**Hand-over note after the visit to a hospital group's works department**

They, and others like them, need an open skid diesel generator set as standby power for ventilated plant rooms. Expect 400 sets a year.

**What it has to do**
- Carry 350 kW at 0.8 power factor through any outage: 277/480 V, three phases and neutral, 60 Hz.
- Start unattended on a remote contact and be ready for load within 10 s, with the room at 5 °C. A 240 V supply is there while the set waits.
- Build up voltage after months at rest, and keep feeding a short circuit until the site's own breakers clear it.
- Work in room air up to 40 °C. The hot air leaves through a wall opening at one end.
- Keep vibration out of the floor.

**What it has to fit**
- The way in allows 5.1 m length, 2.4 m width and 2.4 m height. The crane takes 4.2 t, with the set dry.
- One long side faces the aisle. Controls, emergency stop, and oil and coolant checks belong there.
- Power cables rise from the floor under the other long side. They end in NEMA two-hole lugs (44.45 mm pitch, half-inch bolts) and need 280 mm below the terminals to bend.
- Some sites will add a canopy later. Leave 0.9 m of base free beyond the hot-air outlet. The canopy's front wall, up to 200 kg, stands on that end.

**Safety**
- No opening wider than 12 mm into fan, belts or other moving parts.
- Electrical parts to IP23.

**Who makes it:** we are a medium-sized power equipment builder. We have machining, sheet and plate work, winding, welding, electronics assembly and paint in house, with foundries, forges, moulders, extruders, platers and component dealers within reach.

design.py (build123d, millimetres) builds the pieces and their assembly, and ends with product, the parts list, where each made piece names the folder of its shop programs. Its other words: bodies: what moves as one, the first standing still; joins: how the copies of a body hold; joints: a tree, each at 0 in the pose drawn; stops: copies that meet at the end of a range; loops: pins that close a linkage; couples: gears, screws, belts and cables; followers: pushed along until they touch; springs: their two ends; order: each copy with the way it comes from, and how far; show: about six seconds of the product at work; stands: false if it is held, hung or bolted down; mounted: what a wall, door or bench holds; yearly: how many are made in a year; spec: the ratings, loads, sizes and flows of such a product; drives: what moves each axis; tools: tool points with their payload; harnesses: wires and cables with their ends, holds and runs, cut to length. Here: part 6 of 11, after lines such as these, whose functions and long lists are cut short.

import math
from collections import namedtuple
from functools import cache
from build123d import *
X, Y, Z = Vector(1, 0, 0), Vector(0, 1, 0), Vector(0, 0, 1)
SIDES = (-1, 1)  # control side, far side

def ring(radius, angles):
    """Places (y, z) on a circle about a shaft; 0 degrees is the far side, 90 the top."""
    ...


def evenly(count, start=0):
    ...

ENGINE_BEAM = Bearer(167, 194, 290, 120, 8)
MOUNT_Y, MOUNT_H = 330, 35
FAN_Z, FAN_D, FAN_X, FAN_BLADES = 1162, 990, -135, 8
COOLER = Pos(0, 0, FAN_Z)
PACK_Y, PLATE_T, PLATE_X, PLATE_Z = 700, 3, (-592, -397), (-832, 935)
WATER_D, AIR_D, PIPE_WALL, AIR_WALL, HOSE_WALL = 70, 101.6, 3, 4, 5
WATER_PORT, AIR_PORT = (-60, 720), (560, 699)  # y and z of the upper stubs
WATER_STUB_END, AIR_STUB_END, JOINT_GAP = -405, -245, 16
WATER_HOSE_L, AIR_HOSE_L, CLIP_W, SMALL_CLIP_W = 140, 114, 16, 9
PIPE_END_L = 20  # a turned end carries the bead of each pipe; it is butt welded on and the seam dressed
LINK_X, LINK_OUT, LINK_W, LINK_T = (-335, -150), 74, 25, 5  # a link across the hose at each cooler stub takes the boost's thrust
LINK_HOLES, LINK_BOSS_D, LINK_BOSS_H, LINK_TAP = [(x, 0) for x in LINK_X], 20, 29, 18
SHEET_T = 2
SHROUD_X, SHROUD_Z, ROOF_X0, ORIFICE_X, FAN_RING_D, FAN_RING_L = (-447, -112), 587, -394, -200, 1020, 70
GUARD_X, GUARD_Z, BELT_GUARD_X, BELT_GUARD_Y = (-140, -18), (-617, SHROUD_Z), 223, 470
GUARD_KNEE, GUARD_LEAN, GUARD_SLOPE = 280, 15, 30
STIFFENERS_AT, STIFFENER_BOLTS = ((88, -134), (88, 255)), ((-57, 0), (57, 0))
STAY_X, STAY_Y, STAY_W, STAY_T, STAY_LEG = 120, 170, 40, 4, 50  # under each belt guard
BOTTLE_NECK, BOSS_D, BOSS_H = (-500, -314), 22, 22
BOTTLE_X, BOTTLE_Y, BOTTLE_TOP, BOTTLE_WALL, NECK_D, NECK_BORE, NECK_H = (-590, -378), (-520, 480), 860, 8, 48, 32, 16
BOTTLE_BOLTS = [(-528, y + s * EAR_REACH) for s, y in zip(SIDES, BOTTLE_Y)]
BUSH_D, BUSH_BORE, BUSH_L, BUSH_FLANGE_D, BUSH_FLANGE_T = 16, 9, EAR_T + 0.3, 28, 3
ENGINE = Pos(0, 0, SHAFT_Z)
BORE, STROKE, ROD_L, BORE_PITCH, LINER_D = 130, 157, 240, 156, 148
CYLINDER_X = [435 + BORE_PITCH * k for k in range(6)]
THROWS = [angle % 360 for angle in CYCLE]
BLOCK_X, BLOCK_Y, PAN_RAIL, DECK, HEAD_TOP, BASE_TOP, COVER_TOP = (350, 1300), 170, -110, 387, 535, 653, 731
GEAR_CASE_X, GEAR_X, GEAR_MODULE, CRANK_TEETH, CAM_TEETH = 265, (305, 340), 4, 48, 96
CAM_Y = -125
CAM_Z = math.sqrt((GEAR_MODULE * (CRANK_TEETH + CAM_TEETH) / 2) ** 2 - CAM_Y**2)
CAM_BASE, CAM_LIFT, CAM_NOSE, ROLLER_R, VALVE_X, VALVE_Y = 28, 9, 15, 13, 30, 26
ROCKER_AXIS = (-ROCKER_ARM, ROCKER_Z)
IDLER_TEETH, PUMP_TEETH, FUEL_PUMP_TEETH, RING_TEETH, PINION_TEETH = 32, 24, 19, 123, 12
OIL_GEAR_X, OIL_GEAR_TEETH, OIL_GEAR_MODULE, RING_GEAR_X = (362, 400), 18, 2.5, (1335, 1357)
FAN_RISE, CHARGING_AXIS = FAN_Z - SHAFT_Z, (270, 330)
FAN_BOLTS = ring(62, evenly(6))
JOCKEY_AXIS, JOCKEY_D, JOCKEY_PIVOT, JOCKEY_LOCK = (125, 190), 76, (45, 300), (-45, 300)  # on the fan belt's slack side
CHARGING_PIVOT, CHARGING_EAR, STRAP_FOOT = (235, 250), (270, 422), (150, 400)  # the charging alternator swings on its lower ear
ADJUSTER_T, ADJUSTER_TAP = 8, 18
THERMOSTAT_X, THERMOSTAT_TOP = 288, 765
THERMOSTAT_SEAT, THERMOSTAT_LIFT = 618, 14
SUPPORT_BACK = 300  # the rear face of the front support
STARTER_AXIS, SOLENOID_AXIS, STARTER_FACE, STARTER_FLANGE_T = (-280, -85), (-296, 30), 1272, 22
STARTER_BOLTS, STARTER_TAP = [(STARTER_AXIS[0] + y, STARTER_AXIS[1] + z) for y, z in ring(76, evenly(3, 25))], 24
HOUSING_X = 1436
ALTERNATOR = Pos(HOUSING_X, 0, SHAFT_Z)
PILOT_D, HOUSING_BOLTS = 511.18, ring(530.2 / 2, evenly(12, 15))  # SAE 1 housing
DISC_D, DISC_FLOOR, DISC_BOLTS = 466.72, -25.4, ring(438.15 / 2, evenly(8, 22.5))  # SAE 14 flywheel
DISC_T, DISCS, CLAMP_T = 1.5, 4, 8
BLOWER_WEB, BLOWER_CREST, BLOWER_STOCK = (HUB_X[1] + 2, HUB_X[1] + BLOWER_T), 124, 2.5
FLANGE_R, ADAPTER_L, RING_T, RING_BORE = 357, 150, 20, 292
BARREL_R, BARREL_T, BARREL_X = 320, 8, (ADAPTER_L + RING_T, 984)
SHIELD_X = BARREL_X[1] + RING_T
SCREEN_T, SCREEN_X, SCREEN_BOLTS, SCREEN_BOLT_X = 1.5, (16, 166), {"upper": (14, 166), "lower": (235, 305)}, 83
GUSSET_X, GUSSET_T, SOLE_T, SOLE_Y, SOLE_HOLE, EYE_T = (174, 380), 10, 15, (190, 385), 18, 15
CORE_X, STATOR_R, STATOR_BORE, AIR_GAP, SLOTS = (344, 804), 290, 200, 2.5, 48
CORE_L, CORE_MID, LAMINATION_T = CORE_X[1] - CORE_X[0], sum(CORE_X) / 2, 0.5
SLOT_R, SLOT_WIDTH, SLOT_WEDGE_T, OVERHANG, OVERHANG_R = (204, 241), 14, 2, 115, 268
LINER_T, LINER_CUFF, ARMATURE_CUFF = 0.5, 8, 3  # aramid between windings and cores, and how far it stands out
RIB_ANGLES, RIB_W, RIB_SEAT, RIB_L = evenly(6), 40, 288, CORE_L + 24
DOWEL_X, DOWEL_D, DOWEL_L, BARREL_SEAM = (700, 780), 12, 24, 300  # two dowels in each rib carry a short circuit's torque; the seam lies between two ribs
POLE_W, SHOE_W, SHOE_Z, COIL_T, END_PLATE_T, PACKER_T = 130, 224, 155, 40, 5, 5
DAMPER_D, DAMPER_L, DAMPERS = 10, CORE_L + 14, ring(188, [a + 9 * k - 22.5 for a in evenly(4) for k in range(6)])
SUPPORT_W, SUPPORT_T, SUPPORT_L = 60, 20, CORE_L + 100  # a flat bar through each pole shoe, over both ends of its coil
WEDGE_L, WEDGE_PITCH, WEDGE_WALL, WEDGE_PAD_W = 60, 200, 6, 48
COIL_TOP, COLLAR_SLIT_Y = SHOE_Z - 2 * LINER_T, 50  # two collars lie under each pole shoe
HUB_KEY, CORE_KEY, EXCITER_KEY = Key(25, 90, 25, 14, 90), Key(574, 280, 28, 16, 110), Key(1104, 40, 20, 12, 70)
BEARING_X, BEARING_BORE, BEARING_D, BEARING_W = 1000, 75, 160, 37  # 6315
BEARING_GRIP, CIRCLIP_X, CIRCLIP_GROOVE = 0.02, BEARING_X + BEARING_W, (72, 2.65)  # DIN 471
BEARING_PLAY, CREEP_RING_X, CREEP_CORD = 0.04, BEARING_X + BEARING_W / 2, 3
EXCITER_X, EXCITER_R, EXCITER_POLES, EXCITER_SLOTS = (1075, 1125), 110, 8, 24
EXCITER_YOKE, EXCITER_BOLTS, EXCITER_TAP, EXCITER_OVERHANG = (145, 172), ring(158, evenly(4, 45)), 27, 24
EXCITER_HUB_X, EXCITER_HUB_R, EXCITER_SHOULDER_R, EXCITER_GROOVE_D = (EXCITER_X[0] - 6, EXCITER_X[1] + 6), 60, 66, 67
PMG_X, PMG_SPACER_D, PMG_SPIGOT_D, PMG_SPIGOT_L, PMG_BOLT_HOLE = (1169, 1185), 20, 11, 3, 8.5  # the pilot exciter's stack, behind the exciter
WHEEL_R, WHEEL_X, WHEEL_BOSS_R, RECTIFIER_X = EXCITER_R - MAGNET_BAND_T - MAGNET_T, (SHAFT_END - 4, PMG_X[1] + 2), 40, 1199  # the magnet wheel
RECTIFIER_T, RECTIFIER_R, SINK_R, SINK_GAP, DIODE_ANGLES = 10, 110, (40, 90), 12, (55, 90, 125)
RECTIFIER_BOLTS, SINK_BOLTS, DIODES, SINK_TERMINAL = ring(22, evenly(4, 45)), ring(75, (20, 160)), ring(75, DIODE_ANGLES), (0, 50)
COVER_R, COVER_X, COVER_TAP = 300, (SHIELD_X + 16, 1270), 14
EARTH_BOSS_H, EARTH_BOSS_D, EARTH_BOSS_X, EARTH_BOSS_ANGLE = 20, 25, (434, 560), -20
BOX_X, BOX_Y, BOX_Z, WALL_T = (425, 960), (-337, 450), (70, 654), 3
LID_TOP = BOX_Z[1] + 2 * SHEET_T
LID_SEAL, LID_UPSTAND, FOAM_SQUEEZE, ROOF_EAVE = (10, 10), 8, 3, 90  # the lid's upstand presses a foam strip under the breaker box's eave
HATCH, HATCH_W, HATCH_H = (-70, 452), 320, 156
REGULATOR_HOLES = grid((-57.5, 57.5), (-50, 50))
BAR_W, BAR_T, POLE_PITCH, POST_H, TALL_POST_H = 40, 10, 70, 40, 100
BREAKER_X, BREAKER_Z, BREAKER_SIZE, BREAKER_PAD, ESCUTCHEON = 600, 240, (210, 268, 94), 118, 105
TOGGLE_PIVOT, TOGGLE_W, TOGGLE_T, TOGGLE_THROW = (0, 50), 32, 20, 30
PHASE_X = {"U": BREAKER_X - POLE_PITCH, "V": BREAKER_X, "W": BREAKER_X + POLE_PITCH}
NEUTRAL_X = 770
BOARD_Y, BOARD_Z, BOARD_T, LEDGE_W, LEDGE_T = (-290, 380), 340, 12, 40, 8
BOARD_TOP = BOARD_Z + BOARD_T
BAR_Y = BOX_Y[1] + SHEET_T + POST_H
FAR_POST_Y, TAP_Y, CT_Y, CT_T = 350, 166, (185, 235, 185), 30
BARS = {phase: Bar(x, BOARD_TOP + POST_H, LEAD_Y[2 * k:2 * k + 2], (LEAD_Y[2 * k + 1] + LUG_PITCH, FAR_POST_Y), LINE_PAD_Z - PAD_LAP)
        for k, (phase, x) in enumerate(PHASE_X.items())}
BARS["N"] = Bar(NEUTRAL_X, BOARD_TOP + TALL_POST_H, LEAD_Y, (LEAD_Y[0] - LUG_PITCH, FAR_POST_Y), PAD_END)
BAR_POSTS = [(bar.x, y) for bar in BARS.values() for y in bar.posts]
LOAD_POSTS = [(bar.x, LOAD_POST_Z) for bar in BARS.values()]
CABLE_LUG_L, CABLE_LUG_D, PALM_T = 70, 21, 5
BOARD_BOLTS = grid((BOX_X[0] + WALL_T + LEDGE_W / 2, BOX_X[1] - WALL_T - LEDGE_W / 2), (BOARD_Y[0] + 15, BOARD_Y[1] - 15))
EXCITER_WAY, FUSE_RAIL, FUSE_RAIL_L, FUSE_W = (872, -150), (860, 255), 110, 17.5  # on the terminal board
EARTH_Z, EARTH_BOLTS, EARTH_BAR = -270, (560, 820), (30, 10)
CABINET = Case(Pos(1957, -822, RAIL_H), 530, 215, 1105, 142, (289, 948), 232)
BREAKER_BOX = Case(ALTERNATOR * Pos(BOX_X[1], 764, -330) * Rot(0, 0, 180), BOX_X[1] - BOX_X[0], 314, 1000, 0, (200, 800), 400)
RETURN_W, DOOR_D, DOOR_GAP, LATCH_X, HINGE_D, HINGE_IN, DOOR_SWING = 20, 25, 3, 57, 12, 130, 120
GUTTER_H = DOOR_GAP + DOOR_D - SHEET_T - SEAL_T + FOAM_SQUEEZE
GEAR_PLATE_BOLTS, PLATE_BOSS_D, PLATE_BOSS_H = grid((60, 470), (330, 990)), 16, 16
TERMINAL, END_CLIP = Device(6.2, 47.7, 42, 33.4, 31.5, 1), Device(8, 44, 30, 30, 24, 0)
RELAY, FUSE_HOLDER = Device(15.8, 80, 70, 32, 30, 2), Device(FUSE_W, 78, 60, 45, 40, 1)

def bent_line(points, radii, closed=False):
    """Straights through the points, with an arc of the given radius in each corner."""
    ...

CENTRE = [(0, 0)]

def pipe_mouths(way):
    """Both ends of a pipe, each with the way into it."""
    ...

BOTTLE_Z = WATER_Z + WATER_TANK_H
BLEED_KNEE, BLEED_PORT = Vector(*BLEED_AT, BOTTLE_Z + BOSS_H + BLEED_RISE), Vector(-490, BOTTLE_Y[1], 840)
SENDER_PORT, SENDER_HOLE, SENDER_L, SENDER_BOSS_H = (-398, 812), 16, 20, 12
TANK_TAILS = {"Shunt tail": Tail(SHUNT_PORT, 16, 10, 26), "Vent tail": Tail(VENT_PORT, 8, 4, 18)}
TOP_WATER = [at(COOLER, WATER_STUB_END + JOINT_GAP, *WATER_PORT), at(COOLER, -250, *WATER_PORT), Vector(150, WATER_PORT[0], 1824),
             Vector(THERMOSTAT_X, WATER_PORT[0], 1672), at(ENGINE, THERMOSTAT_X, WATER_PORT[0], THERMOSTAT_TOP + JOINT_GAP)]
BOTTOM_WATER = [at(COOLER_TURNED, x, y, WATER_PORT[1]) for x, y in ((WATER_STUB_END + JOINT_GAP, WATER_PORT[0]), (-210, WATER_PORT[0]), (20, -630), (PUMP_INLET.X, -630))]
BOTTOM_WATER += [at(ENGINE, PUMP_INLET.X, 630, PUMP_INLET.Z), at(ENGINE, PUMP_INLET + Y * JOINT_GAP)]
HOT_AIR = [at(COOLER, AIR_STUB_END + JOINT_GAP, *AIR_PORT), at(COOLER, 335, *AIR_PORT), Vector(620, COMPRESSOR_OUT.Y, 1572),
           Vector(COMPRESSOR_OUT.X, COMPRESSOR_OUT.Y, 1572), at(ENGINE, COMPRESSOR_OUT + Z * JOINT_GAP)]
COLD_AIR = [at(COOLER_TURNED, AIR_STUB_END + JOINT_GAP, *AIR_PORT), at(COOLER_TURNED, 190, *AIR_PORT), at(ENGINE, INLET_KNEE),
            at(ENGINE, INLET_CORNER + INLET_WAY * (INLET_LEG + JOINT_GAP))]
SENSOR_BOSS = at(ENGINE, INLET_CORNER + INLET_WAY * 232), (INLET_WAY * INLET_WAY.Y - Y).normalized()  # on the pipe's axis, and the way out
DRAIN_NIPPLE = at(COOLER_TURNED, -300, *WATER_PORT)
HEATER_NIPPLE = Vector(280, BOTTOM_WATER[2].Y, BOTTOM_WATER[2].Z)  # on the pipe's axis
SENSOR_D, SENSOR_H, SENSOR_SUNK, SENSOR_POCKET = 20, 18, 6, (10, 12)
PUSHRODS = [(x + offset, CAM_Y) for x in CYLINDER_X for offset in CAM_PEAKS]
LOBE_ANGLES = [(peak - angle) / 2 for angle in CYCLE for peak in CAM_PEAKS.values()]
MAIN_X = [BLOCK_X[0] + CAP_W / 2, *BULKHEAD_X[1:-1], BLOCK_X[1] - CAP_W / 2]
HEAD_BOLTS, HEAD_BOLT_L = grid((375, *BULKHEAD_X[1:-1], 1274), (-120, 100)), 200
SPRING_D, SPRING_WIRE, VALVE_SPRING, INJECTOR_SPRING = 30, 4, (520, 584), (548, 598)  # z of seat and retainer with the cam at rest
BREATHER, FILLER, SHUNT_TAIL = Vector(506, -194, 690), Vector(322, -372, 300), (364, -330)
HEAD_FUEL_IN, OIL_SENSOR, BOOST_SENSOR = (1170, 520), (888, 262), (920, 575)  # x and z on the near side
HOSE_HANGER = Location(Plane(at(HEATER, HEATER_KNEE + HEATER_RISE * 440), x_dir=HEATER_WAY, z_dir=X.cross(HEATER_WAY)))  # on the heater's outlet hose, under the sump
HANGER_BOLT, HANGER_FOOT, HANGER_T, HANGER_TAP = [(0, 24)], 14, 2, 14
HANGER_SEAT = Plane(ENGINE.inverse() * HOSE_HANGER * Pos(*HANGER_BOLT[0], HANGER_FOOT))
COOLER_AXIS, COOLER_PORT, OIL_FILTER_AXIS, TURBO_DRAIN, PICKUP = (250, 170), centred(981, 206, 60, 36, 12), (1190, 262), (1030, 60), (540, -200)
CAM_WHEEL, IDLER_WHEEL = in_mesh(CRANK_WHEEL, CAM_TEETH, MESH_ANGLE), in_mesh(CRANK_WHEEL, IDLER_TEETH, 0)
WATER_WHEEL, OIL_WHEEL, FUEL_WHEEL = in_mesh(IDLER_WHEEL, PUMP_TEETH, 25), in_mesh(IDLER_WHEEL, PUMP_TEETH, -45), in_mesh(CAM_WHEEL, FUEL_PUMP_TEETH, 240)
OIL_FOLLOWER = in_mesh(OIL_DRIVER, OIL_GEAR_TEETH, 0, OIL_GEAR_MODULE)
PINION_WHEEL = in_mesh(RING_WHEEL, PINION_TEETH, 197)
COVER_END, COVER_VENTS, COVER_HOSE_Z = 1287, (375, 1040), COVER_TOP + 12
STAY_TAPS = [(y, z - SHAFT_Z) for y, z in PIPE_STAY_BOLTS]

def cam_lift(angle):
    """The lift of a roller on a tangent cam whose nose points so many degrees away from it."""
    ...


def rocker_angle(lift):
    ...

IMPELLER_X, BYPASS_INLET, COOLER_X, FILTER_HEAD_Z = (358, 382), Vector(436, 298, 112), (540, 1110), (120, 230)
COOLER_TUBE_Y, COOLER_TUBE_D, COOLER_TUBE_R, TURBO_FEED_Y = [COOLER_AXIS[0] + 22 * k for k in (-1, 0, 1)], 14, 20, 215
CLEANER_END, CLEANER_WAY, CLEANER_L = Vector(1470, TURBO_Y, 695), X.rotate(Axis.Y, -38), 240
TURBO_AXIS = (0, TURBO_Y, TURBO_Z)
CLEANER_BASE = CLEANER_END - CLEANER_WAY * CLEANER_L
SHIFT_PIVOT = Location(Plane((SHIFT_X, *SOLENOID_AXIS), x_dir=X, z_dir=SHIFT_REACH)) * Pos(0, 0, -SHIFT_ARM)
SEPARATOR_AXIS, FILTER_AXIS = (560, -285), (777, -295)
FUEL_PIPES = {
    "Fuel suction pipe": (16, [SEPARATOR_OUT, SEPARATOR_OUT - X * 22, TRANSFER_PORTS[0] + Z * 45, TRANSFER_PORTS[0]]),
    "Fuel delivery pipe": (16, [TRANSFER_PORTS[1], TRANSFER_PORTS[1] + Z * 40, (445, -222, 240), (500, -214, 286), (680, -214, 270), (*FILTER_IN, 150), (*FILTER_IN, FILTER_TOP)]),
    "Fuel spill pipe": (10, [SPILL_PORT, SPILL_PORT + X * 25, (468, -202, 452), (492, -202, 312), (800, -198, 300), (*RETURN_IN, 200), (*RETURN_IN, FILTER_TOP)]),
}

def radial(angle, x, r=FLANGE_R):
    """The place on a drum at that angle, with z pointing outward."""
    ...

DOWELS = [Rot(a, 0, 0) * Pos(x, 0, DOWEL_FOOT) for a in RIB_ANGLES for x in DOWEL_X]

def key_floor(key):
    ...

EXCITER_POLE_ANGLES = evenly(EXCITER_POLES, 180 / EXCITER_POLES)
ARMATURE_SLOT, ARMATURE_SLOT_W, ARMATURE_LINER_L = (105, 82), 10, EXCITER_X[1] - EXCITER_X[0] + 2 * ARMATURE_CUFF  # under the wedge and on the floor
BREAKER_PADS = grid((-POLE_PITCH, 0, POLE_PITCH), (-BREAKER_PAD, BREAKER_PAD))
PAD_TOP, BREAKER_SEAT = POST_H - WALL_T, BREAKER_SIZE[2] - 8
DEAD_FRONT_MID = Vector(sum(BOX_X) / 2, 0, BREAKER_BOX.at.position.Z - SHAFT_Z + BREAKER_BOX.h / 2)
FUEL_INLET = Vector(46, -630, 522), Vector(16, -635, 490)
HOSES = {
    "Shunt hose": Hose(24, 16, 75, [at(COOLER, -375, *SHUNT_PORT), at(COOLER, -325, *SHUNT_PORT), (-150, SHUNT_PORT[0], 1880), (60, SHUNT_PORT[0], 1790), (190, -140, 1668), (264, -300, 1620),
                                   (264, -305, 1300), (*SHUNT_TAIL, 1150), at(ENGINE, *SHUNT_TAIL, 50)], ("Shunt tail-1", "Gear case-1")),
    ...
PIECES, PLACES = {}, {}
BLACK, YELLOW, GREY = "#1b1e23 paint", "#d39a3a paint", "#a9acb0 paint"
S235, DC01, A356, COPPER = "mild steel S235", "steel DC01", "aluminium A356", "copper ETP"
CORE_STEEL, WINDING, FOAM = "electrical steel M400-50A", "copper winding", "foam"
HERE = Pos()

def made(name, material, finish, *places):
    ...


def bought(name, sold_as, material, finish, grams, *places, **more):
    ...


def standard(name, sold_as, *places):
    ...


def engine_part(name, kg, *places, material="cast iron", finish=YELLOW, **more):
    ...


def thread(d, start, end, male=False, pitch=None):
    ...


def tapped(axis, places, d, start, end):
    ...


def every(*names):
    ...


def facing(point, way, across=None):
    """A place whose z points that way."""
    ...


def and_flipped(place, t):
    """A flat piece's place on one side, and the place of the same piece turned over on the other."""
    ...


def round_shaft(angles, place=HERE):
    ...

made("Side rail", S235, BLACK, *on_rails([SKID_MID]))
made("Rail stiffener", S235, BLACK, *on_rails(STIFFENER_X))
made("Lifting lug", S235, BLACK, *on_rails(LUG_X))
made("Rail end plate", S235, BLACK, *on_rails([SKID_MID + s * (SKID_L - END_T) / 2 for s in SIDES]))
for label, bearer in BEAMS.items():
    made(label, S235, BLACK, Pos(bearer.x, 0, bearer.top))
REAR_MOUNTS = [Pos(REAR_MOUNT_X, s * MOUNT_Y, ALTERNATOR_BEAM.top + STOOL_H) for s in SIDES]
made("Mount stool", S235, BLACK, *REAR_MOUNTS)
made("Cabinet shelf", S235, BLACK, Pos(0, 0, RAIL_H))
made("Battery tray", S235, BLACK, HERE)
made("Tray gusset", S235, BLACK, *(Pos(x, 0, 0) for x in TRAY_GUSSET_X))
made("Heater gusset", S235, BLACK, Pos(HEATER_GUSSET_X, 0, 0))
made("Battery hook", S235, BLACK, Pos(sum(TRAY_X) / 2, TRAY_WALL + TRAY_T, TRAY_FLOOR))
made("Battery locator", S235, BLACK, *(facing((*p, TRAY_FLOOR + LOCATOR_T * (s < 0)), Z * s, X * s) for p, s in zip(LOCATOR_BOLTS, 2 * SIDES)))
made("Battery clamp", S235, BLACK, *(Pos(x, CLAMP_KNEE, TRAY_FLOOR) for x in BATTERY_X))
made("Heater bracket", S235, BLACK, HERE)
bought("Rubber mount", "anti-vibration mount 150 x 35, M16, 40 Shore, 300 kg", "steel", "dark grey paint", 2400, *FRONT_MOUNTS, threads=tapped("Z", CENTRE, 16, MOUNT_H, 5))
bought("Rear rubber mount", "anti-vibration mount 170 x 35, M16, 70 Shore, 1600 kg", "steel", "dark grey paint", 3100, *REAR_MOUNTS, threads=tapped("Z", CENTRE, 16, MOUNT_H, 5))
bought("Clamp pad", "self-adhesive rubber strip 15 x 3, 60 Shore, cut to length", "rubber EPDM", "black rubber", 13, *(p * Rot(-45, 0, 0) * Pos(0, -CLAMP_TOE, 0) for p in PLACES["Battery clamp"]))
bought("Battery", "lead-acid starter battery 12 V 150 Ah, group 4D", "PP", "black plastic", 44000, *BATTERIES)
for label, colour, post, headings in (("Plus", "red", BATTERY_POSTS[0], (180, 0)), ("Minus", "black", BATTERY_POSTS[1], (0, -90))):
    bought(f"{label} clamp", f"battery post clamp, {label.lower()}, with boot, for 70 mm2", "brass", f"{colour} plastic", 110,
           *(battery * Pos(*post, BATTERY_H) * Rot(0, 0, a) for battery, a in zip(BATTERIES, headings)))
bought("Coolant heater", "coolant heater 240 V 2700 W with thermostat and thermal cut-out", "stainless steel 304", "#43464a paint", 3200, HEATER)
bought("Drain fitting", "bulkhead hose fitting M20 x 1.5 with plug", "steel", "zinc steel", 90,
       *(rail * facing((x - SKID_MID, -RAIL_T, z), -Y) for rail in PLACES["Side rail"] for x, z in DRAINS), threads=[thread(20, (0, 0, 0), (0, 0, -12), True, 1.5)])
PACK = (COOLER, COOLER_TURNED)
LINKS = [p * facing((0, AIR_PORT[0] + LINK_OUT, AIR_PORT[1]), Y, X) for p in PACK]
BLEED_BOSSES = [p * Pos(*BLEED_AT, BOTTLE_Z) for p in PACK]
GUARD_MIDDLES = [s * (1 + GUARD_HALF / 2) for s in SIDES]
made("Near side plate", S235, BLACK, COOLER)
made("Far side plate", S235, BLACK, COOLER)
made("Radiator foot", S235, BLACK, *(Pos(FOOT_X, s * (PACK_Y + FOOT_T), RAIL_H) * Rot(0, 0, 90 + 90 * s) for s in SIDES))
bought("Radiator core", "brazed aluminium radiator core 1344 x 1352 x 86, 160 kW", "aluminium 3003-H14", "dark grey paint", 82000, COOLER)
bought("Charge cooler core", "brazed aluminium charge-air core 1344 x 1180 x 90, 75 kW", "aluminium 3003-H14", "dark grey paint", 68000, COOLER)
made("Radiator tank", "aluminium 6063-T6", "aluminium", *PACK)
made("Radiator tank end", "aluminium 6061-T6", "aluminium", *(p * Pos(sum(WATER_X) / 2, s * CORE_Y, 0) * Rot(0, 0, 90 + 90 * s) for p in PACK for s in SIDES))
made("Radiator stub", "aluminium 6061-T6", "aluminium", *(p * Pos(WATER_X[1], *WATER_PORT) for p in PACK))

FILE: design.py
made("Tank boss", "aluminium 6061-T6", "aluminium", *(COOLER * Pos(*p, BOTTLE_Z) for p in BOTTLE_BOLTS), *BLEED_BOSSES, *(link * Pos(LINK_X[0], 0, -BOSS_H) for link in LINKS))
made("Charge cooler tank", A356, "#77797a paint", *PACK)
made("Expansion tank", "PP", "#dcb79c plastic", COOLER)
made("Tank ear", "PP", "#dcb79c plastic", *(COOLER * Pos(*p, BOTTLE_Z + BOSS_H) * Rot(0, 0, 180 * k) for k, p in enumerate(BOTTLE_BOLTS)))
made("Ear bush", "aluminium 6061-T6", "aluminium", *(ear * facing((0, 0, BUSH_L), -Z) for ear in PLACES["Tank ear"]))
bought("Filler neck", "spin-weld filler neck 48 x 3", "PP", "#dcb79c plastic", 12, COOLER * Pos(*BOTTLE_NECK, BOTTLE_TOP), threads=[thread(NECK_D, (0, 0, 2), (0, 0, NECK_H), True, 3)])
for label, size in TANK_TAILS.items():
    bought(label, f"spin-weld hose tail {size.d} mm", "PP", "#dcb79c plastic", size.d // 4, COOLER * Pos(BOTTLE_X[1], *size.port))
PLACES["Vent tail"].append(COOLER * Pos(BLEED_PORT) * Rot(0, 0, 90))
for label, sold_as, grams, seat in zip(("Vent elbow", "Radiator plug"), ("hose elbow M8 to 8 mm, with sealing washer", "drain plug M8 with sealing washer"), (35, 17), BLEED_BOSSES):
    bought(label, sold_as, "steel", "zinc steel", grams, seat * Pos(0, 0, BOSS_H), threads=[thread(8, (0, 0, 0), (0, 0, -12), True)])

bought("Pressure cap", "coolant pressure cap 1 bar", "steel", "zinc steel", 90, COOLER * Pos(*BOTTLE_NECK, BOTTLE_TOP + NECK_H), threads=[thread(NECK_D, (0, 0, -12), (0, 0, 0), pitch=3)])
bought("Sender boss", "spin-weld boss M16 x 1.5", "PP", "#dcb79c plastic", 7, COOLER * Pos(BOTTLE_X[1], *SENDER_PORT), threads=[thread(SENDER_HOLE, (SENDER_BOSS_H, 0, 0), (0, 0, 0), pitch=1.5)])
bought("Level sender", "coolant level probe 5 V, M16 x 1.5, with sealing washer and lead", "PA6-GF30", "black plastic", 25, COOLER * Pos(BOTTLE_X[1] + SENDER_BOSS_H, *SENDER_PORT),
       threads=[thread(SENDER_HOLE, (0, 0, 0), (-SENDER_BOSS_H, 0, 0), True, 1.5)])
made("Shroud side", DC01, BLACK, *(p * Pos(0, -PACK_Y, 0) for p in PACK))
made("Shroud roof", DC01, BLACK, *PACK)
made("Orifice plate", DC01, BLACK, COOLER * Pos(ORIFICE_X, 0, 0))
made("Fan ring", DC01, BLACK, COOLER * Pos(ORIFICE_X, 0, 0))
made("Near fan guard", DC01, BLACK, COOLER)
made("Far fan guard", DC01, BLACK, COOLER)
made("Fan guard top", DC01, BLACK, *(COOLER * Pos(0, y, GUARD_Z[1]) for y in GUARD_MIDDLES))
made("Fan guard bottom", DC01, BLACK, *(COOLER * Pos(0, y, GUARD_Z[0]) for y in GUARD_MIDDLES))
made("Near belt guard", DC01, BLACK, COOLER)
made("Far belt guard", DC01, BLACK, COOLER)
made("Guard stiffener", S235, BLACK, *(COOLER * Pos(x, s * BELT_GUARD_Y, z) * Rot(0, 0, 90 + 90 * s) for s in SIDES for x, z in STIFFENERS_AT))
made("Belt guard roof", DC01, BLACK, *and_flipped(COOLER * Pos(GUARD_X[1], 0, GUARD_Z[1]) * Rot(0, GUARD_SLOPE, 0), SHEET_T))
made("Belt guard floor", DC01, BLACK, *and_flipped(COOLER * Pos(0, 0, GUARD_Z[0] - SHEET_T), SHEET_T))
made("Belt guard back", DC01, BLACK, *and_flipped(COOLER * facing((BELT_GUARD_X, 0, 0), X, Y), SHEET_T))
made("Near damper cover", DC01, BLACK, COOLER)
made("Far damper cover", DC01, BLACK, COOLER)
made("Guard stay", S235, BLACK, *(Pos(STAY_X, s * STAY_Y, ENGINE_BEAM.top) * Rot(0, 0, 90 + 90 * s) for s in SIDES))
bought("Cooling fan", f"pusher fan {FAN_D} mm, {FAN_BLADES} blades, 15 kW at 1440 rpm", "PA6-GF30", "#6b6657 plastic", 11000, COOLER * Pos(FAN_X, 0, 0))
made("Top water pipe", S235, BLACK, HERE)
made("Bottom water pipe", S235, BLACK, HERE)
made("Hot air pipe", S235, BLACK, HERE)
made("Cold air pipe", S235, BLACK, HERE)
for label, ways in (("Water pipe end", (TOP_WATER, BOTTOM_WATER)), ("Air pipe end", (HOT_AIR, COLD_AIR))):
    made(label, S235, BLACK, *(facing(mouth + inward * PIPE_END_L, inward) * Rot(0, 90, 0) for way in ways for mouth, inward in pipe_mouths(way)))
made("Sensor boss", S235, BLACK, facing(*SENSOR_BOSS) * Pos(0, 0, AIR_D / 2 - SENSOR_SUNK))
made("Drain nipple", S235, BLACK, facing(DRAIN_NIPPLE, -Y) * Pos(0, 0, WATER_D / 2 - PIPE_WALL - 1))
made("Heater nipple", S235, BLACK, facing(HEATER_NIPPLE, -Z) * Pos(0, 0, WATER_D / 2 - PIPE_WALL - 1))
made("Pipe stay", S235, BLACK, Pos(SUPPORT_BACK, 0, 0))
made("Link boss", S235, BLACK, *(link * Pos(LINK_X[1], 0, -LINK_BOSS_H) for link in LINKS))
made("Tie link", S235, BLACK, *LINKS)


def pipe_joints(way, *housings):
    """The middles of the hoses at a pipe's two ends; z points along the pipe and x toward the clips' screws."""
    return [facing(p - along * (JOINT_GAP / 2), along, side - along * along.dot(side)) for (p, along), side in zip(pipe_mouths(way), housings)]


WATER_JOINTS = pipe_joints(TOP_WATER, Z, X + Y) + pipe_joints(BOTTOM_WATER, -Z, Z)
AIR_JOINTS = pipe_joints(HOT_AIR, Z, Y) + pipe_joints(COLD_AIR, -Y, Z)
bought("Water hose", "coolant hose 70 x 140", "rubber EPDM", "black rubber", 200, *WATER_JOINTS)
bought("Air hose", "charge-air hump hose 102 x 114", "silicone", "#a5313a plastic", 240, *AIR_JOINTS)
bought("Water hose clip", "worm-drive hose clip 80", "stainless steel 304", "stainless steel", 70, *(j * Pos(0, 0, s * 45) for j in WATER_JOINTS for s in SIDES), flexible=True)
bought("Air hose clip", "worm-drive hose clip 112", "stainless steel 304", "stainless steel", 90, *(j * Pos(0, 0, s * 40) for j in AIR_JOINTS for s in SIDES), flexible=True)
bought("Fuel union", "hose end 12 mm with swivel nut", "steel", "zinc steel", 95, facing(FUEL_INLET[1], FUEL_INLET[1] - FUEL_INLET[0]))
for label, size in HOSES.items():
    bought(label, f"push-on hose {size.bore} x {size.d}, cut to length", "rubber NBR" if label.startswith(("Fuel", "Oil")) else "rubber EPDM", "black rubber",
           round(0.001 * (size.d**2 - size.bore**2) * bent_line(size.way, [size.bend] * len(size.way)).length), HERE)
HOSE_SIZES = {d: [name for name in HOSES if HOSES[name].d == d] for d in sorted({hose.d for hose in HOSES.values()})}
for d, names in HOSE_SIZES.items():
    mouths = [facing(way[0], Vector(way[1]) - Vector(way[0])) for name in names for way in (HOSES[name].way, HOSES[name].way[::-1])]
    bought(f"Hose clip {d}", f"worm-drive hose clip {d}", "stainless steel 304", "stainless steel", 7 + d // 4, *(mouth * Pos(0, 0, SMALL_CLIP_W - 2) for mouth in mouths))
HOSE_CLIPS = {f"{name}-1": every(f"Hose clip {d}")[2 * k:2 * k + 2] for d, names in HOSE_SIZES.items() for k, name in enumerate(names)}
bought("Hose hanger", "rubber-lined P-clip 24, DIN 3016, M6", S235, "zinc steel", 18, HOSE_HANGER)

# engine
CRANK_PINS = [Vector(x, *ring(STROKE / 2, [90 + throw])[0]) for x, throw in zip(CYLINDER_X, THROWS)]
WRIST_PINS = [Vector(p.X, 0, p.Z + math.sqrt(ROD_L**2 - p.Y**2)) for p in CRANK_PINS]
CAM_AT = Pos(0, CAM_Y, CAM_Z)
Stage = namedtuple("Stage", "kg wheel driver driver_joint driver_teeth")
PUMP_DRIVES = {"Idler gear": Stage(2.9, IDLER_WHEEL, "Crank gear", "crankshaft", CRANK_TEETH),
               "Water pump rotor": Stage(2.3, WATER_WHEEL, "Idler gear", "idler gear", IDLER_TEETH),
               "Oil pump rotor": Stage(2.5, OIL_WHEEL, "Idler gear", "idler gear", IDLER_TEETH),
               "Oil pump gear": Stage(0.5, OIL_FOLLOWER, "Oil pump rotor", "oil pump rotor", OIL_GEAR_TEETH),
               "Transfer pump rotor": Stage(1.6, FUEL_WHEEL, "Cam gear", "camshaft", CAM_TEETH)}
Train = namedtuple("Train", "name x lift output")  # the copy that its rocker pushes down
OUTPUTS = [copy for n in range(1, 7) for copy in (f"Valve pair-{2 * n - 1}", f"Injector plunger-{n}", f"Valve pair-{2 * n}")]
TRAINS = [Train(f"{('inlet', 'injector', 'exhaust')[k % 3]} {k // 3 + 1}", x, cam_lift(LOBE_ANGLES[k]), OUTPUTS[k]) for k, (x, _) in enumerate(PUSHRODS)]
INJECTOR_TRAINS, VALVE_TRAINS = TRAINS[1::3], [train for k, train in enumerate(TRAINS) if k % 3 != 1]
# The springs that a cam presses as the engine stands are shorter than the others.
SpringSet = namedtuple("SpringSet", "span lift seats")
ENGINE_SPRINGS = {}
for kind, span, trains, offsets in (("Valve", VALVE_SPRING, VALVE_TRAINS, (-VALVE_Y, VALVE_Y)), ("Injector", INJECTOR_SPRING, INJECTOR_TRAINS, (0,))):
    for train in trains:
        label = f"{train.name.capitalize() if train.lift else kind} spring"
        ENGINE_SPRINGS.setdefault(label, SpringSet(span, train.lift, [])).seats.extend((train, y) for y in offsets)
BRIGHT = {"material": "alloy steel 42CrMo4", "finish": "bare steel"}
PAPER = {"material": "kraft paper", "finish": "#d9c48f plastic"}
engine_part("Engine block", 275)
engine_part("Main cap", 3.6, *(Pos(x, 0, 0) for x in MAIN_X), finish="bare steel")
engine_part("Main bearing", 0.2, *(Pos(x, 0, 0) for x in MAIN_X), material="bronze CuSn12", finish="brass")
engine_part("Front crank seal", 0.06, Pos(GEAR_CASE_X, 0, 0), material="rubber FKM", finish="black rubber")
engine_part("Rear crank seal", 0.09, Pos(BLOCK_X[1] + 22, 0, 0) * Rot(0, 0, 180), material="rubber FKM", finish="black rubber")
engine_part("Cylinder liner", 6.5, *(Pos(x, 0, 0) for x in CYLINDER_X), finish="bare steel")
engine_part("Cylinder head", 135)
engine_part("Head bolt", 0.35, *(Pos(*p, HEAD_TOP) for p in HEAD_BOLTS), **BRIGHT)
engine_part("Rocker housing", 16, material=A356)
engine_part("Cover gasket", 0.15, material="rubber FKM", finish="black rubber")
engine_part("Valve cover", 9, material=A356)
engine_part("Cover elbow", 0.08, *(Pos(x, 0, COVER_HOSE_Z) * Rot(0, 0, 180 * k) for k, x in enumerate(COVER_VENTS)), material=S235, finish="zinc steel")
engine_part("Cover hose", 0.2, material="rubber NBR", finish="black rubber")
engine_part("Oil sump", 18, material=A356, threads=[thread(6, HANGER_SEAT.origin, HANGER_SEAT.offset(HANGER_TAP).origin)])
engine_part("Dipstick", 0.3, material=S235)
engine_part("Gear case", 42)
engine_part("Front support", 30, threads=tapped("X", STAY_TAPS, 10, SUPPORT_BACK, SUPPORT_BACK - 20))
engine_part("Flywheel housing", 55, threads=tapped("X", HOUSING_BOLTS, 10, HOUSING_X, HOUSING_X - 28) + tapped("X", STARTER_BOLTS, 12, STARTER_FACE, STARTER_FACE + STARTER_TAP))
engine_part("Crankshaft", 115, **BRIGHT)
engine_part("Crank gear", 5, **BRIGHT)
engine_part("Cam gear", 14, CAM_AT, **BRIGHT)
engine_part("Camshaft", 20, CAM_AT, **BRIGHT)
for label, stage in PUMP_DRIVES.items():
    engine_part(label, stage.kg, Pos(0, *stage.wheel.at), **BRIGHT)
engine_part("Connecting rod", 4.2, *(Pos(p) * Rot(math.degrees(math.asin(p.Y / ROD_L)), 0, 0) for p in CRANK_PINS), **BRIGHT)
engine_part("Piston", 4.5, *(Pos(p) for p in WRIST_PINS), **BRIGHT)
engine_part("Flywheel", 70, finish="bare steel", threads=tapped("X", DISC_BOLTS, 12, HOUSING_X + DISC_FLOOR, HOUSING_X + DISC_FLOOR - 28))
engine_part("Ring gear", 5, **BRIGHT)
engine_part("Crank pulley", 26)
engine_part("Fan hub", 15, Pos(0, 0, FAN_RISE), threads=tapped("X", FAN_BOLTS, 10, FAN_X, FAN_X + 20))
engine_part("Fan belt", 0.35, material="rubber EPDM", finish="black rubber")
engine_part("Charging belt", 0.12, material="rubber EPDM", finish="black rubber")
engine_part("Belt tensioner", 2.8)
engine_part("Jockey pulley", 1.3, Pos(0, *JOCKEY_AXIS), **BRIGHT)
engine_part("Adjusting strap", 0.26, material=S235)
engine_part("Adjuster bolt", 0.05, *(facing((GEAR_CASE_X - ADJUSTER_T, *p), -X) for p in (JOCKEY_PIVOT, JOCKEY_LOCK, CHARGING_PIVOT, CHARGING_EAR, STRAP_FOOT)), **BRIGHT)
engine_part("Charging alternator", 7, material=A356)
engine_part("Charging pulley", 1.2, Pos(0, *CHARGING_AXIS), **BRIGHT)
engine_part("Pushrod", 0.5, *(Pos(train.x, CAM_Y, CAM_Z + CAM_BASE + ROLLER_R + train.lift) for train in TRAINS), **BRIGHT)
engine_part("Rocker", 0.7, *(Pos(train.x, *ROCKER_AXIS) * Rot(-rocker_angle(train.lift), 0, 0) for train in TRAINS), **BRIGHT)
engine_part("Valve pair", 0.55, *(Pos(train.x, 0, -train.lift) for train in VALVE_TRAINS), **BRIGHT)
engine_part("Injector plunger", 0.1, *(Pos(train.x, 0, -train.lift) for train in INJECTOR_TRAINS), **BRIGHT)
for label, size in ENGINE_SPRINGS.items():
    engine_part(label, 0.07, *(Pos(train.x, y, size.span[0]) for train, y in size.seats), material="spring steel", finish="blackened steel")
engine_part("Unit injector", 0.95, *(Pos(x, 0, 0) for x in CYLINDER_X), **BRIGHT)
engine_part("Inlet elbow", 1.5, material=A356)
engine_part("Thermostat housing", 6)
for label in ("Thermostat seat", "Thermostat valve"):
    engine_part(label, 0.05, Pos(THERMOSTAT_X, WATER_PORT[0], THERMOSTAT_SEAT), material="brass C260", finish="brass")
engine_part("Water pump", 5.6)
engine_part("Bypass tube", 1.1, material=S235)
engine_part("Oil pump", 2.5)
engine_part("Oil pickup", 1.4, material=S235)
engine_part("Oil delivery pipe", 1, material=S235)
engine_part("Oil cooler", 21)
engine_part("Cooler tube", 0.4, *(Pos(0, y, COOLER_AXIS[1]) for y in COOLER_TUBE_Y), material="copper", finish="copper")
engine_part("Oil filter element", 0.4, facing((*OIL_FILTER_AXIS, FILTER_HEAD_Z[0]), -Z), **PAPER)
engine_part("Exhaust manifold", 20, finish="#5a4a42 paint")
engine_part("Turbine housing", 20, finish="#5a4a42 paint")
engine_part("Turbocharger", 10, material=A356, finish="aluminium")
engine_part("Turbo rotor", 1.3, Pos(TURBO_AXIS), **BRIGHT)
engine_part("Turbo oil feed", 0.25, material=S235)
engine_part("Turbo oil drain", 0.55, material=S235)
engine_part("Air cleaner", 2.5, material="PP", finish="black plastic")
engine_part("Air filter element", 1.5, facing(CLEANER_BASE + CLEANER_WAY * 4, CLEANER_WAY), **PAPER)
engine_part("Cleaner bracket", 2, material=S235, finish=BLACK)
engine_part("Engine controller", 4, material="aluminium A380")
engine_part("Controller socket", 0.2, material="PA6-GF30", finish="black plastic")
engine_part("Engine socket", 0.1, material="PA6-GF30", finish="black plastic")
engine_part("Sender socket", 0.02, material="PA6-GF30", finish="black plastic")
engine_part("Pressure sensor", 0.08, *(Pos(x, -BLOCK_Y, z) for x, z in (OIL_SENSOR, BOOST_SENSOR)), material="PA6-GF30", finish="black plastic")
engine_part("Loom socket", 0.03, material="PA6-GF30", finish="black plastic")
STARTER_NAME = f"geared starter motor 24 V 7.5 kW with solenoid and overrunning clutch, pinion of {PINION_TEETH} teeth"
bought("Starter", STARTER_NAME, S235, YELLOW, 21500, ENGINE)
bought("Starter solenoid", STARTER_NAME, S235, YELLOW, 1800, ENGINE)
STARTER_WORKS = {"Starter shaft": (260, Pos()), "Starter pinion": (630, Pos(0, *PINION_WHEEL.at)), "Solenoid plunger": (490, SHIFT_PIVOT), "Shift lever": (50, SHIFT_PIVOT)}
for name, (grams, place) in STARTER_WORKS.items():
    bought(name, STARTER_NAME, BRIGHT["material"], BRIGHT["finish"], grams, ENGINE * place)
engine_part("Water separator", 3, material=A356)
engine_part("Separator bowl", 0.2, material="PA6", finish="black plastic")
engine_part("Fuel filter", 3.5, material=A356)
engine_part("Separator element", 0.2, facing((*SEPARATOR_AXIS, 144), -Z), **PAPER)
engine_part("Fuel filter element", 0.15, facing((*FILTER_AXIS, 42), -Z), **PAPER)
engine_part("Fuel lines", 1.2, material=S235)
for label in FUEL_PIPES:
    engine_part(label, 0.07 if label == "Fuel suction pipe" else 0.3, material=S235)
engine_part("Transfer pump", 3)
engine_part("Breather hose", 0.5, material="rubber NBR", finish="black rubber")
engine_part("Breather clip", 0.02, Pos(BREATHER + Z * 10) * Rot(0, 0, -90), material="stainless steel 304", finish="stainless steel")

# alternator
RED_OXIDE, GPO3, GPO3_RED = "#9c3f2a paint", "GPO-3 laminate", "#a8322a plastic"
ARAMID, GLASS_TAPE, IVORY = "aramid paper", "insulation winding", "#f0ead6 plastic"
made("Drive end adapter", "cast iron", YELLOW, ALTERNATOR)
made("Upper screen", DC01, YELLOW, ALTERNATOR)
made("Lower screen", DC01, YELLOW, ALTERNATOR)
made("Screen joint", DC01, YELLOW, ALTERNATOR * Rot(90, 0, 0), ALTERNATOR * Pos(sum(SCREEN_X), 0, 0) * Rot(0, 0, 180) * Rot(90, 0, 0))
made("Stator barrel", S235, YELLOW, ALTERNATOR)
bought("Edge trim", "edge trim for 8 mm plate, cut to length", "silicone", "black rubber", 60, ALTERNATOR)
EARTH_BOSSES = [*(ALTERNATOR * radial(EARTH_BOSS_ANGLE, x, BARREL_R) for x in EARTH_BOSS_X), REAR_MOUNTS[1] * Pos(152, 60, 0)]
made("Earth boss", S235, YELLOW, *EARTH_BOSSES)
made("Front frame ring", S235, YELLOW, ALTERNATOR * Pos(ADAPTER_L, 0, 0))
made("Rear frame ring", S235, YELLOW, ALTERNATOR * Pos(SHIELD_X, 0, 0) * Rot(0, 0, 180))
made("Stator rib", S235, RED_OXIDE, *round_shaft(RIB_ANGLES))
standard("Stator dowel", f"ISO2338 {DOWEL_D}x{DOWEL_L}", *(ALTERNATOR * dowel for dowel in DOWELS))
made("Foot gusset", S235, YELLOW, *(p for x in GUSSET_X for p in and_flipped(ALTERNATOR * facing((x, 0, 0), X, Y), GUSSET_T)[::-1]))
made("Foot sole", S235, YELLOW, *(m * Pos(0, 0, MOUNT_H) * Rot(0, 0, 90 - 90 * s) for m, s in zip(REAR_MOUNTS, SIDES)))
made("Frame eye", S235, "#77715f paint", ALTERNATOR * Pos(244, 0, BARREL_R))
made("Rear frame eye", S235, YELLOW, ALTERNATOR * Pos(SHIELD_X - RING_T / 2, 0, 0))
made("Stator core", CORE_STEEL, "bare steel", ALTERNATOR)
made("Slot liner", ARAMID, IVORY, *round_shaft(evenly(SLOTS, 180 / SLOTS), Pos(CORE_MID, 0, 0)))
made("Stator winding", WINDING, "copper", ALTERNATOR)
made("Slot wedge", "pultruded GRP", "#e4ddc4 plastic", *round_shaft(evenly(SLOTS, 180 / SLOTS), Pos(CORE_MID, 0, SLOT_R[0])))
made("Rotor shaft", "alloy steel 42CrMo4", "bare steel", ALTERNATOR)
made("Rotor core", CORE_STEEL, "bare steel", ALTERNATOR)
made("Damper plate", "aluminium 1350", "aluminium", *(ALTERNATOR * Pos(x, 0, 0) for x in (CORE_X[0] - END_PLATE_T, CORE_X[1])))
made("Damper bar", "aluminium 1350", "aluminium", *(ALTERNATOR * Pos(CORE_MID, *p) for p in DAMPERS))
made("Coil support rod", "steel C45", "bare steel", *round_shaft(evenly(4), Pos(CORE_MID, 0, SHOE_Z + SUPPORT_T / 2)))
made("Pole packer", GPO3, GPO3_RED, *(p for x in (CORE_X[0] - END_PLATE_T - PACKER_T, CORE_X[1] + END_PLATE_T) for p in round_shaft(evenly(4), Pos(x, 0, 0))))
made("Field coil", WINDING, "copper", *round_shaft(evenly(4), Pos(CORE_MID, 0, 0)))
made("Pole wrap", GLASS_TAPE, IVORY, *PLACES["Field coil"])
made("Pole collar", ARAMID, IVORY, *(coil * Pos(0, 0, SHOE_Z - LINER_T * ply) * Rot(0, 0, 180 * ply) for ply in (1, 2) for coil in PLACES["Field coil"]))
made("Coil wedge", "aluminium 6063-T6", "aluminium", *(p for s in SIDES for p in round_shaft(evenly(4), Pos(CORE_MID + s * WEDGE_PITCH / 2, 0, 0))))
made("Wedge liner", ARAMID, IVORY, *(wedge * facing(out * (POLE_W / 2 + COIL_T) + up * (COIL_TOP - WEDGE_PAD_W / 2), out, X) for wedge in PLACES["Coil wedge"] for out, up in ((Y, Z), (Z, Y))))
for label, size in (("Hub key", HUB_KEY), ("Core key", CORE_KEY), ("Exciter key", EXCITER_KEY)):
    bought(label, f"parallel key {size.width} x {size.height} x {size.length}, DIN 6885", "steel C45", "bare steel", round(size.width * size.height * size.length * 0.0075),
           ALTERNATOR * Pos(size.x, 0, key_floor(size)))
made("Drive hub", "ductile iron", "bare steel", ALTERNATOR)
made("Coupling disc", "spring steel", "blackened steel", *(ALTERNATOR * Pos(DISC_FLOOR + k * DISC_T, 0, 0) for k in range(DISCS)))
made("Disc clamp ring", S235, "zinc steel", ALTERNATOR * Pos(DISC_FLOOR, 0, 0))
made("Rotor fan", A356, "aluminium", ALTERNATOR)
made("Rotor fan shroud", "aluminium 5052-H32", "aluminium", ALTERNATOR * Pos(BLOWER_CREST, 0, 0))
BEARING = "sealed deep groove ball bearing 6315-2RS C3, 75 x 160 x 37, greased for life"
bought("Bearing inner ring", BEARING, "bearing steel 100Cr6", "bare steel", 900, ALTERNATOR * facing((BEARING_X, 0, 0), X))
bought("Bearing outer ring", BEARING, "bearing steel 100Cr6", "bare steel", 2200, ALTERNATOR * facing((BEARING_X, 0, 0), X))
standard("Bearing O-ring", f"ORING {BEARING_D}x{CREEP_CORD}", ALTERNATOR * facing((CREEP_RING_X, 0, 0), X))
bought("Circlip", "shaft circlip DIN 471 75 x 2.5", "spring steel", "blackened steel", 25, ALTERNATOR * Pos(CIRCLIP_X, 0, 0), flexible=True)
made("Rear shield", "cast iron", YELLOW, ALTERNATOR)
made("Exciter field core", CORE_STEEL, RED_OXIDE, ALTERNATOR)
made("Exciter field coil", WINDING, "copper", *round_shaft(EXCITER_POLE_ANGLES, Pos(sum(EXCITER_X) / 2, 0, 0)))
made("Exciter pole wrap", GLASS_TAPE, IVORY, *PLACES["Exciter field coil"])

made("Exciter hub", S235, "bare steel", ALTERNATOR)
bought("Exciter circlip", "shaft circlip DIN 471 70 x 2.5", "spring steel", "blackened steel", 22, ALTERNATOR * Pos(EXCITER_HUB_X[1], 0, 0), flexible=True)
made("Exciter armature core", CORE_STEEL, "bare steel", ALTERNATOR)
made("Armature liner", ARAMID, IVORY, *round_shaft(evenly(EXCITER_SLOTS, 180 / EXCITER_SLOTS), Pos(sum(EXCITER_X) / 2, 0, 0)))
made("Armature wedge", "pultruded GRP", "#e4ddc4 plastic", *(liner * Pos(0, 0, ARMATURE_SLOT[0] + SLOT_WEDGE_T) for liner in PLACES["Armature liner"]))
made("Exciter armature winding", WINDING, "copper", ALTERNATOR)
made("Pilot exciter core", CORE_STEEL, RED_OXIDE, ALTERNATOR)
made("Pilot exciter coil", WINDING, "copper", *round_shaft(EXCITER_POLE_ANGLES, Pos(sum(PMG_X) / 2, 0, 0)))
made("Pilot exciter wrap", GLASS_TAPE, IVORY, *PLACES["Pilot exciter coil"])
made("Pilot exciter spacer", "free-cutting steel 11SMnPb30", "zinc steel", *(ALTERNATOR * facing((EXCITER_X[1], *p), X) for p in EXCITER_BOLTS))
made("Magnet wheel", "ductile iron", "bare steel", ALTERNATOR)
made("Magnet", "magnet NdFeB", "nickel", *round_shaft(EXCITER_POLE_ANGLES))
made("Magnet band", GLASS_TAPE, IVORY, ALTERNATOR)
made("Rectifier disc", "G10 laminate", "#8a9a5b plastic", ALTERNATOR * Pos(RECTIFIER_X, 0, 0))
made("Diode heat sink", "aluminium 6061-T6", "aluminium", *round_shaft(evenly(2), Pos(RECTIFIER_X + RECTIFIER_T, 0, 0)))
bought("Rotating diode", "stud diode 70 A 1200 V, M6, three of each polarity", "copper", "nickel", 18,
       *(sink * facing((RECTIFIER_T, *p), X) for sink in PLACES["Diode heat sink"] for p in DIODES), threads=[thread(6, (0, 0, 0), (0, 0, -9), True)])
bought("Surge suppressor", "strap varistor 275 V 400 J", "epoxy-coated zinc oxide with copper straps", "blue plastic", 25,
       *(sink * Pos(RECTIFIER_T, SINK_BOLTS[0][0], 0) for sink in PLACES["Diode heat sink"]))
made("Rear cover drum", DC01, YELLOW, ALTERNATOR)
made("Rear cover flange", DC01, YELLOW, ALTERNATOR * Pos(COVER_X[0], 0, 0))
made("Rear cover grille", DC01, YELLOW, ALTERNATOR * Pos(COVER_X[1], 0, 0))

# terminal box and bars
HATCH_AT = ALTERNATOR * facing((BOX_X[0], *HATCH), -X, -Y)
BREAKER_AT = ALTERNATOR * facing((BREAKER_X, BOX_Y[1] + SHEET_T + WALL_T, BREAKER_Z), Y, -X)
FUSE_RAIL_AT = ALTERNATOR * Pos(*FUSE_RAIL, BOARD_TOP)
LUGS = [ALTERNATOR * Pos(bar.x, y, bar.z + BAR_T) for bar in BARS.values() for y in bar.lugs]
RAIL_PLASTIC = ("PA6-GF30 V0", "light grey plastic")


def in_row(rail, start, *sizes):
    """The places of devices that stand side by side on a rail."""
    return [rail * Pos(start + sum(size.w for size in sizes[:k]) + sizes[k].w / 2, 0, 2) for k in range(len(sizes))]


def clipped(rail, start, *sizes):
    """The same, with an end clip before the first and behind the last."""
    return in_row(rail, start - END_CLIP.w, END_CLIP, *sizes, END_CLIP)


def posts(name, high, grams, on_board, on_wall=()):
    bought(name, f"busbar insulator {high} high M8", "BMC with brass inserts", "red plastic", grams, *(ALTERNATOR * Pos(*p, BOARD_TOP) for p in on_board),
           *(ALTERNATOR * facing((x, BAR_Y - POST_H, z), Y) for x, z in on_wall), threads=tapped("Z", CENTRE, 8, 0, 14) + tapped("Z", CENTRE, 8, high, high - 14))


made("Terminal box front", S235, YELLOW, ALTERNATOR * Pos(BOX_X[0], 0, 0))
made("Terminal box back", S235, YELLOW, ALTERNATOR * Pos(BOX_X[1], 0, 0))
made("Terminal box side", DC01, YELLOW, ALTERNATOR)
made("Terminal box floor", S235, YELLOW, ALTERNATOR * Pos(0, 0, BOX_Z[0]))
made("Terminal box lid", DC01, YELLOW, ALTERNATOR * Pos(0, 0, LID_TOP))
bought("Lid seal", "self-adhesive closed-cell EPDM foam strip 10 x 10, cut to length", FOAM, "black rubber", 8, ALTERNATOR * Pos(0, BOX_Y[1], LID_TOP + LID_UPSTAND))
made("Regulator plate", DC01, YELLOW, HATCH_AT)
standard("Standoff", "STANDOFF M3x8", *(HATCH_AT * facing((*p, SHEET_T), -Z) for p in REGULATOR_HOLES))
made("Regulator board", "FR4", "green plastic", HATCH_AT * facing((0, 0, SHEET_T - 8), -Z, -X))
made("Board ledge", S235, YELLOW, *(ALTERNATOR * Pos(x, 0, BOARD_Z) for x, y in BOARD_BOLTS[::2]))
made("Terminal board", GPO3, GPO3_RED, ALTERNATOR * Pos(0, 0, BOARD_Z))
posts("Busbar post", POST_H, 80, BAR_POSTS[:-2], LOAD_POSTS)
posts("Tall post", TALL_POST_H, 200, BAR_POSTS[-2:])
for label, middle in PHASE_X.items():
    made(f"Phase bar {label}", COPPER, "tin", ALTERNATOR * Pos(middle, 0, 0))
made("Neutral bar", COPPER, "tin", ALTERNATOR * Pos(NEUTRAL_X, 0, 0))
made("Load bar", COPPER, "tin", *(ALTERNATOR * Pos(x, 0, 0) for x in PHASE_X.values()))
made("Earth bar", COPPER, "tin", ALTERNATOR * Pos(0, BOX_Y[1] + SHEET_T, EARTH_Z))
bought("Cable lug", "compression lug 120 mm2, M12", "copper", "tin", 95, *LUGS)
bought("Conical washer", "conical spring washer M12, DIN 6796", "spring steel", "zinc steel", 12, *(lug * Pos(0, 0, PALM_T) for lug in LUGS))
bought("Current transformer", "current transformer 800/5, window 40.5 x 10.5, with bar clamp and screw terminals", "PC V0 with iron and copper", "black plastic", 380,
       *(ALTERNATOR * Pos(bar.x, y, bar.z + BAR_T / 2) for bar, y in zip(BARS.values(), CT_Y)))
MAIN_BREAKER = "generator circuit breaker in a moulded case, 3 poles, 800 A frame, 600 A trip, 35 kA at 480 V, with 24 V shunt trip"
bought("Breaker case", MAIN_BREAKER, "BMC", "dark grey plastic", 8800, BREAKER_AT)
bought("Breaker toggle", MAIN_BREAKER, "BMC", "black plastic", 150, BREAKER_AT * Pos(0, *TOGGLE_PIVOT) * Rot(-TOGGLE_THROW / 2, 0, 0))
bought("Breaker pad", MAIN_BREAKER, "silver-plated copper", "silver", 118, *(BREAKER_AT * Pos(*p, 0) for p in BREAKER_PADS), threads=tapped("Z", CENTRE, 10, PAD_TOP, PAD_TOP - 10))
bought("Pad washer", "conical spring washer M10, DIN 6796", "spring steel", "zinc steel", 6, *(BREAKER_AT * Pos(*p, PAD_TOP + BAR_T) for p in BREAKER_PADS))
made("Breaker barrier", GPO3, GPO3_RED, BREAKER_AT * Pos(0, 0, -WALL_T))
DEAD_FRONT_AT = ALTERNATOR * Pos(DEAD_FRONT_MID)
made("Dead front", "galvanised steel DX51D", "zinc steel", DEAD_FRONT_AT)
made("Dead front ledge", S235, YELLOW, DEAD_FRONT_AT, DEAD_FRONT_AT * Rot(0, 180, 0))
FUSE_ROW = clipped(FUSE_RAIL_AT, -1.5 * FUSE_W, *[FUSE_HOLDER] * 3)
bought("Fuse rail", f"DIN rail 35 x 7.5, {FUSE_RAIL_L} long", "steel", "zinc steel", 37, FUSE_RAIL_AT)
bought("Sensing fuse", "rail fuse holder with cartridge 10x38, 600 V 2 A", *RAIL_PLASTIC, 60, *FUSE_ROW[1:-1])

# cabinet and breaker box
CASES = {"Cabinet": CABINET, "Breaker box": BREAKER_BOX}
DOORS = {label: case.at * Pos(0, -DOOR_GAP - DOOR_D, 0) * Rot(90, 0, 0) for label, case in CASES.items()}
LATCHES = [DOORS[label] * Pos(LATCH_X, z, 0) for label, case in CASES.items() for z in case.latches]
HINGES = [case.at * Pos(case.w + 7, 3.5, z) for case in CASES.values() for z in (case.sill + HINGE_IN, case.h - HINGE_IN)]
GEAR_PLATE = CABINET.at * Pos(0, CABINET.d - 2 * SHEET_T - PLATE_BOSS_H, 0) * Rot(90, 0, 0)


def on_door(panel, out=0, x=None):
    return DOORS["Cabinet"] * Pos(x or panel.x, panel.z, out)


def on_left_wall(y, z):
    return CABINET.at * facing((0, y, z), -X, -Y)


def on_ties(frame, ties):
    return {name: frame * Pos(x, y, 0) * Rot(0, 0, heading) for name, (x, y, heading) in ties.items()}


for label, size in CASES.items():
    made(f"{label} shell", DC01, YELLOW, size.at)
    made(f"{label} floor", DC01, YELLOW, size.at)
    made(f"{label} roof", DC01, YELLOW, size.at * Pos(size.w, 0, size.h) * Rot(0, 180, 0))
    made(f"{label} door", DC01, YELLOW, DOORS[label])
    made(f"{label} seal", FOAM, "black rubber", size.at * Pos(0, FOAM_SQUEEZE - GUTTER_H, 0))
    made(f"{label} gutter", DC01, YELLOW, size.at, size.at * Pos(size.w, 0, size.sill + size.h) * Rot(0, 180, 0))
made("Gland plate", "aluminium 5052-H32", "aluminium", BREAKER_BOX.at)
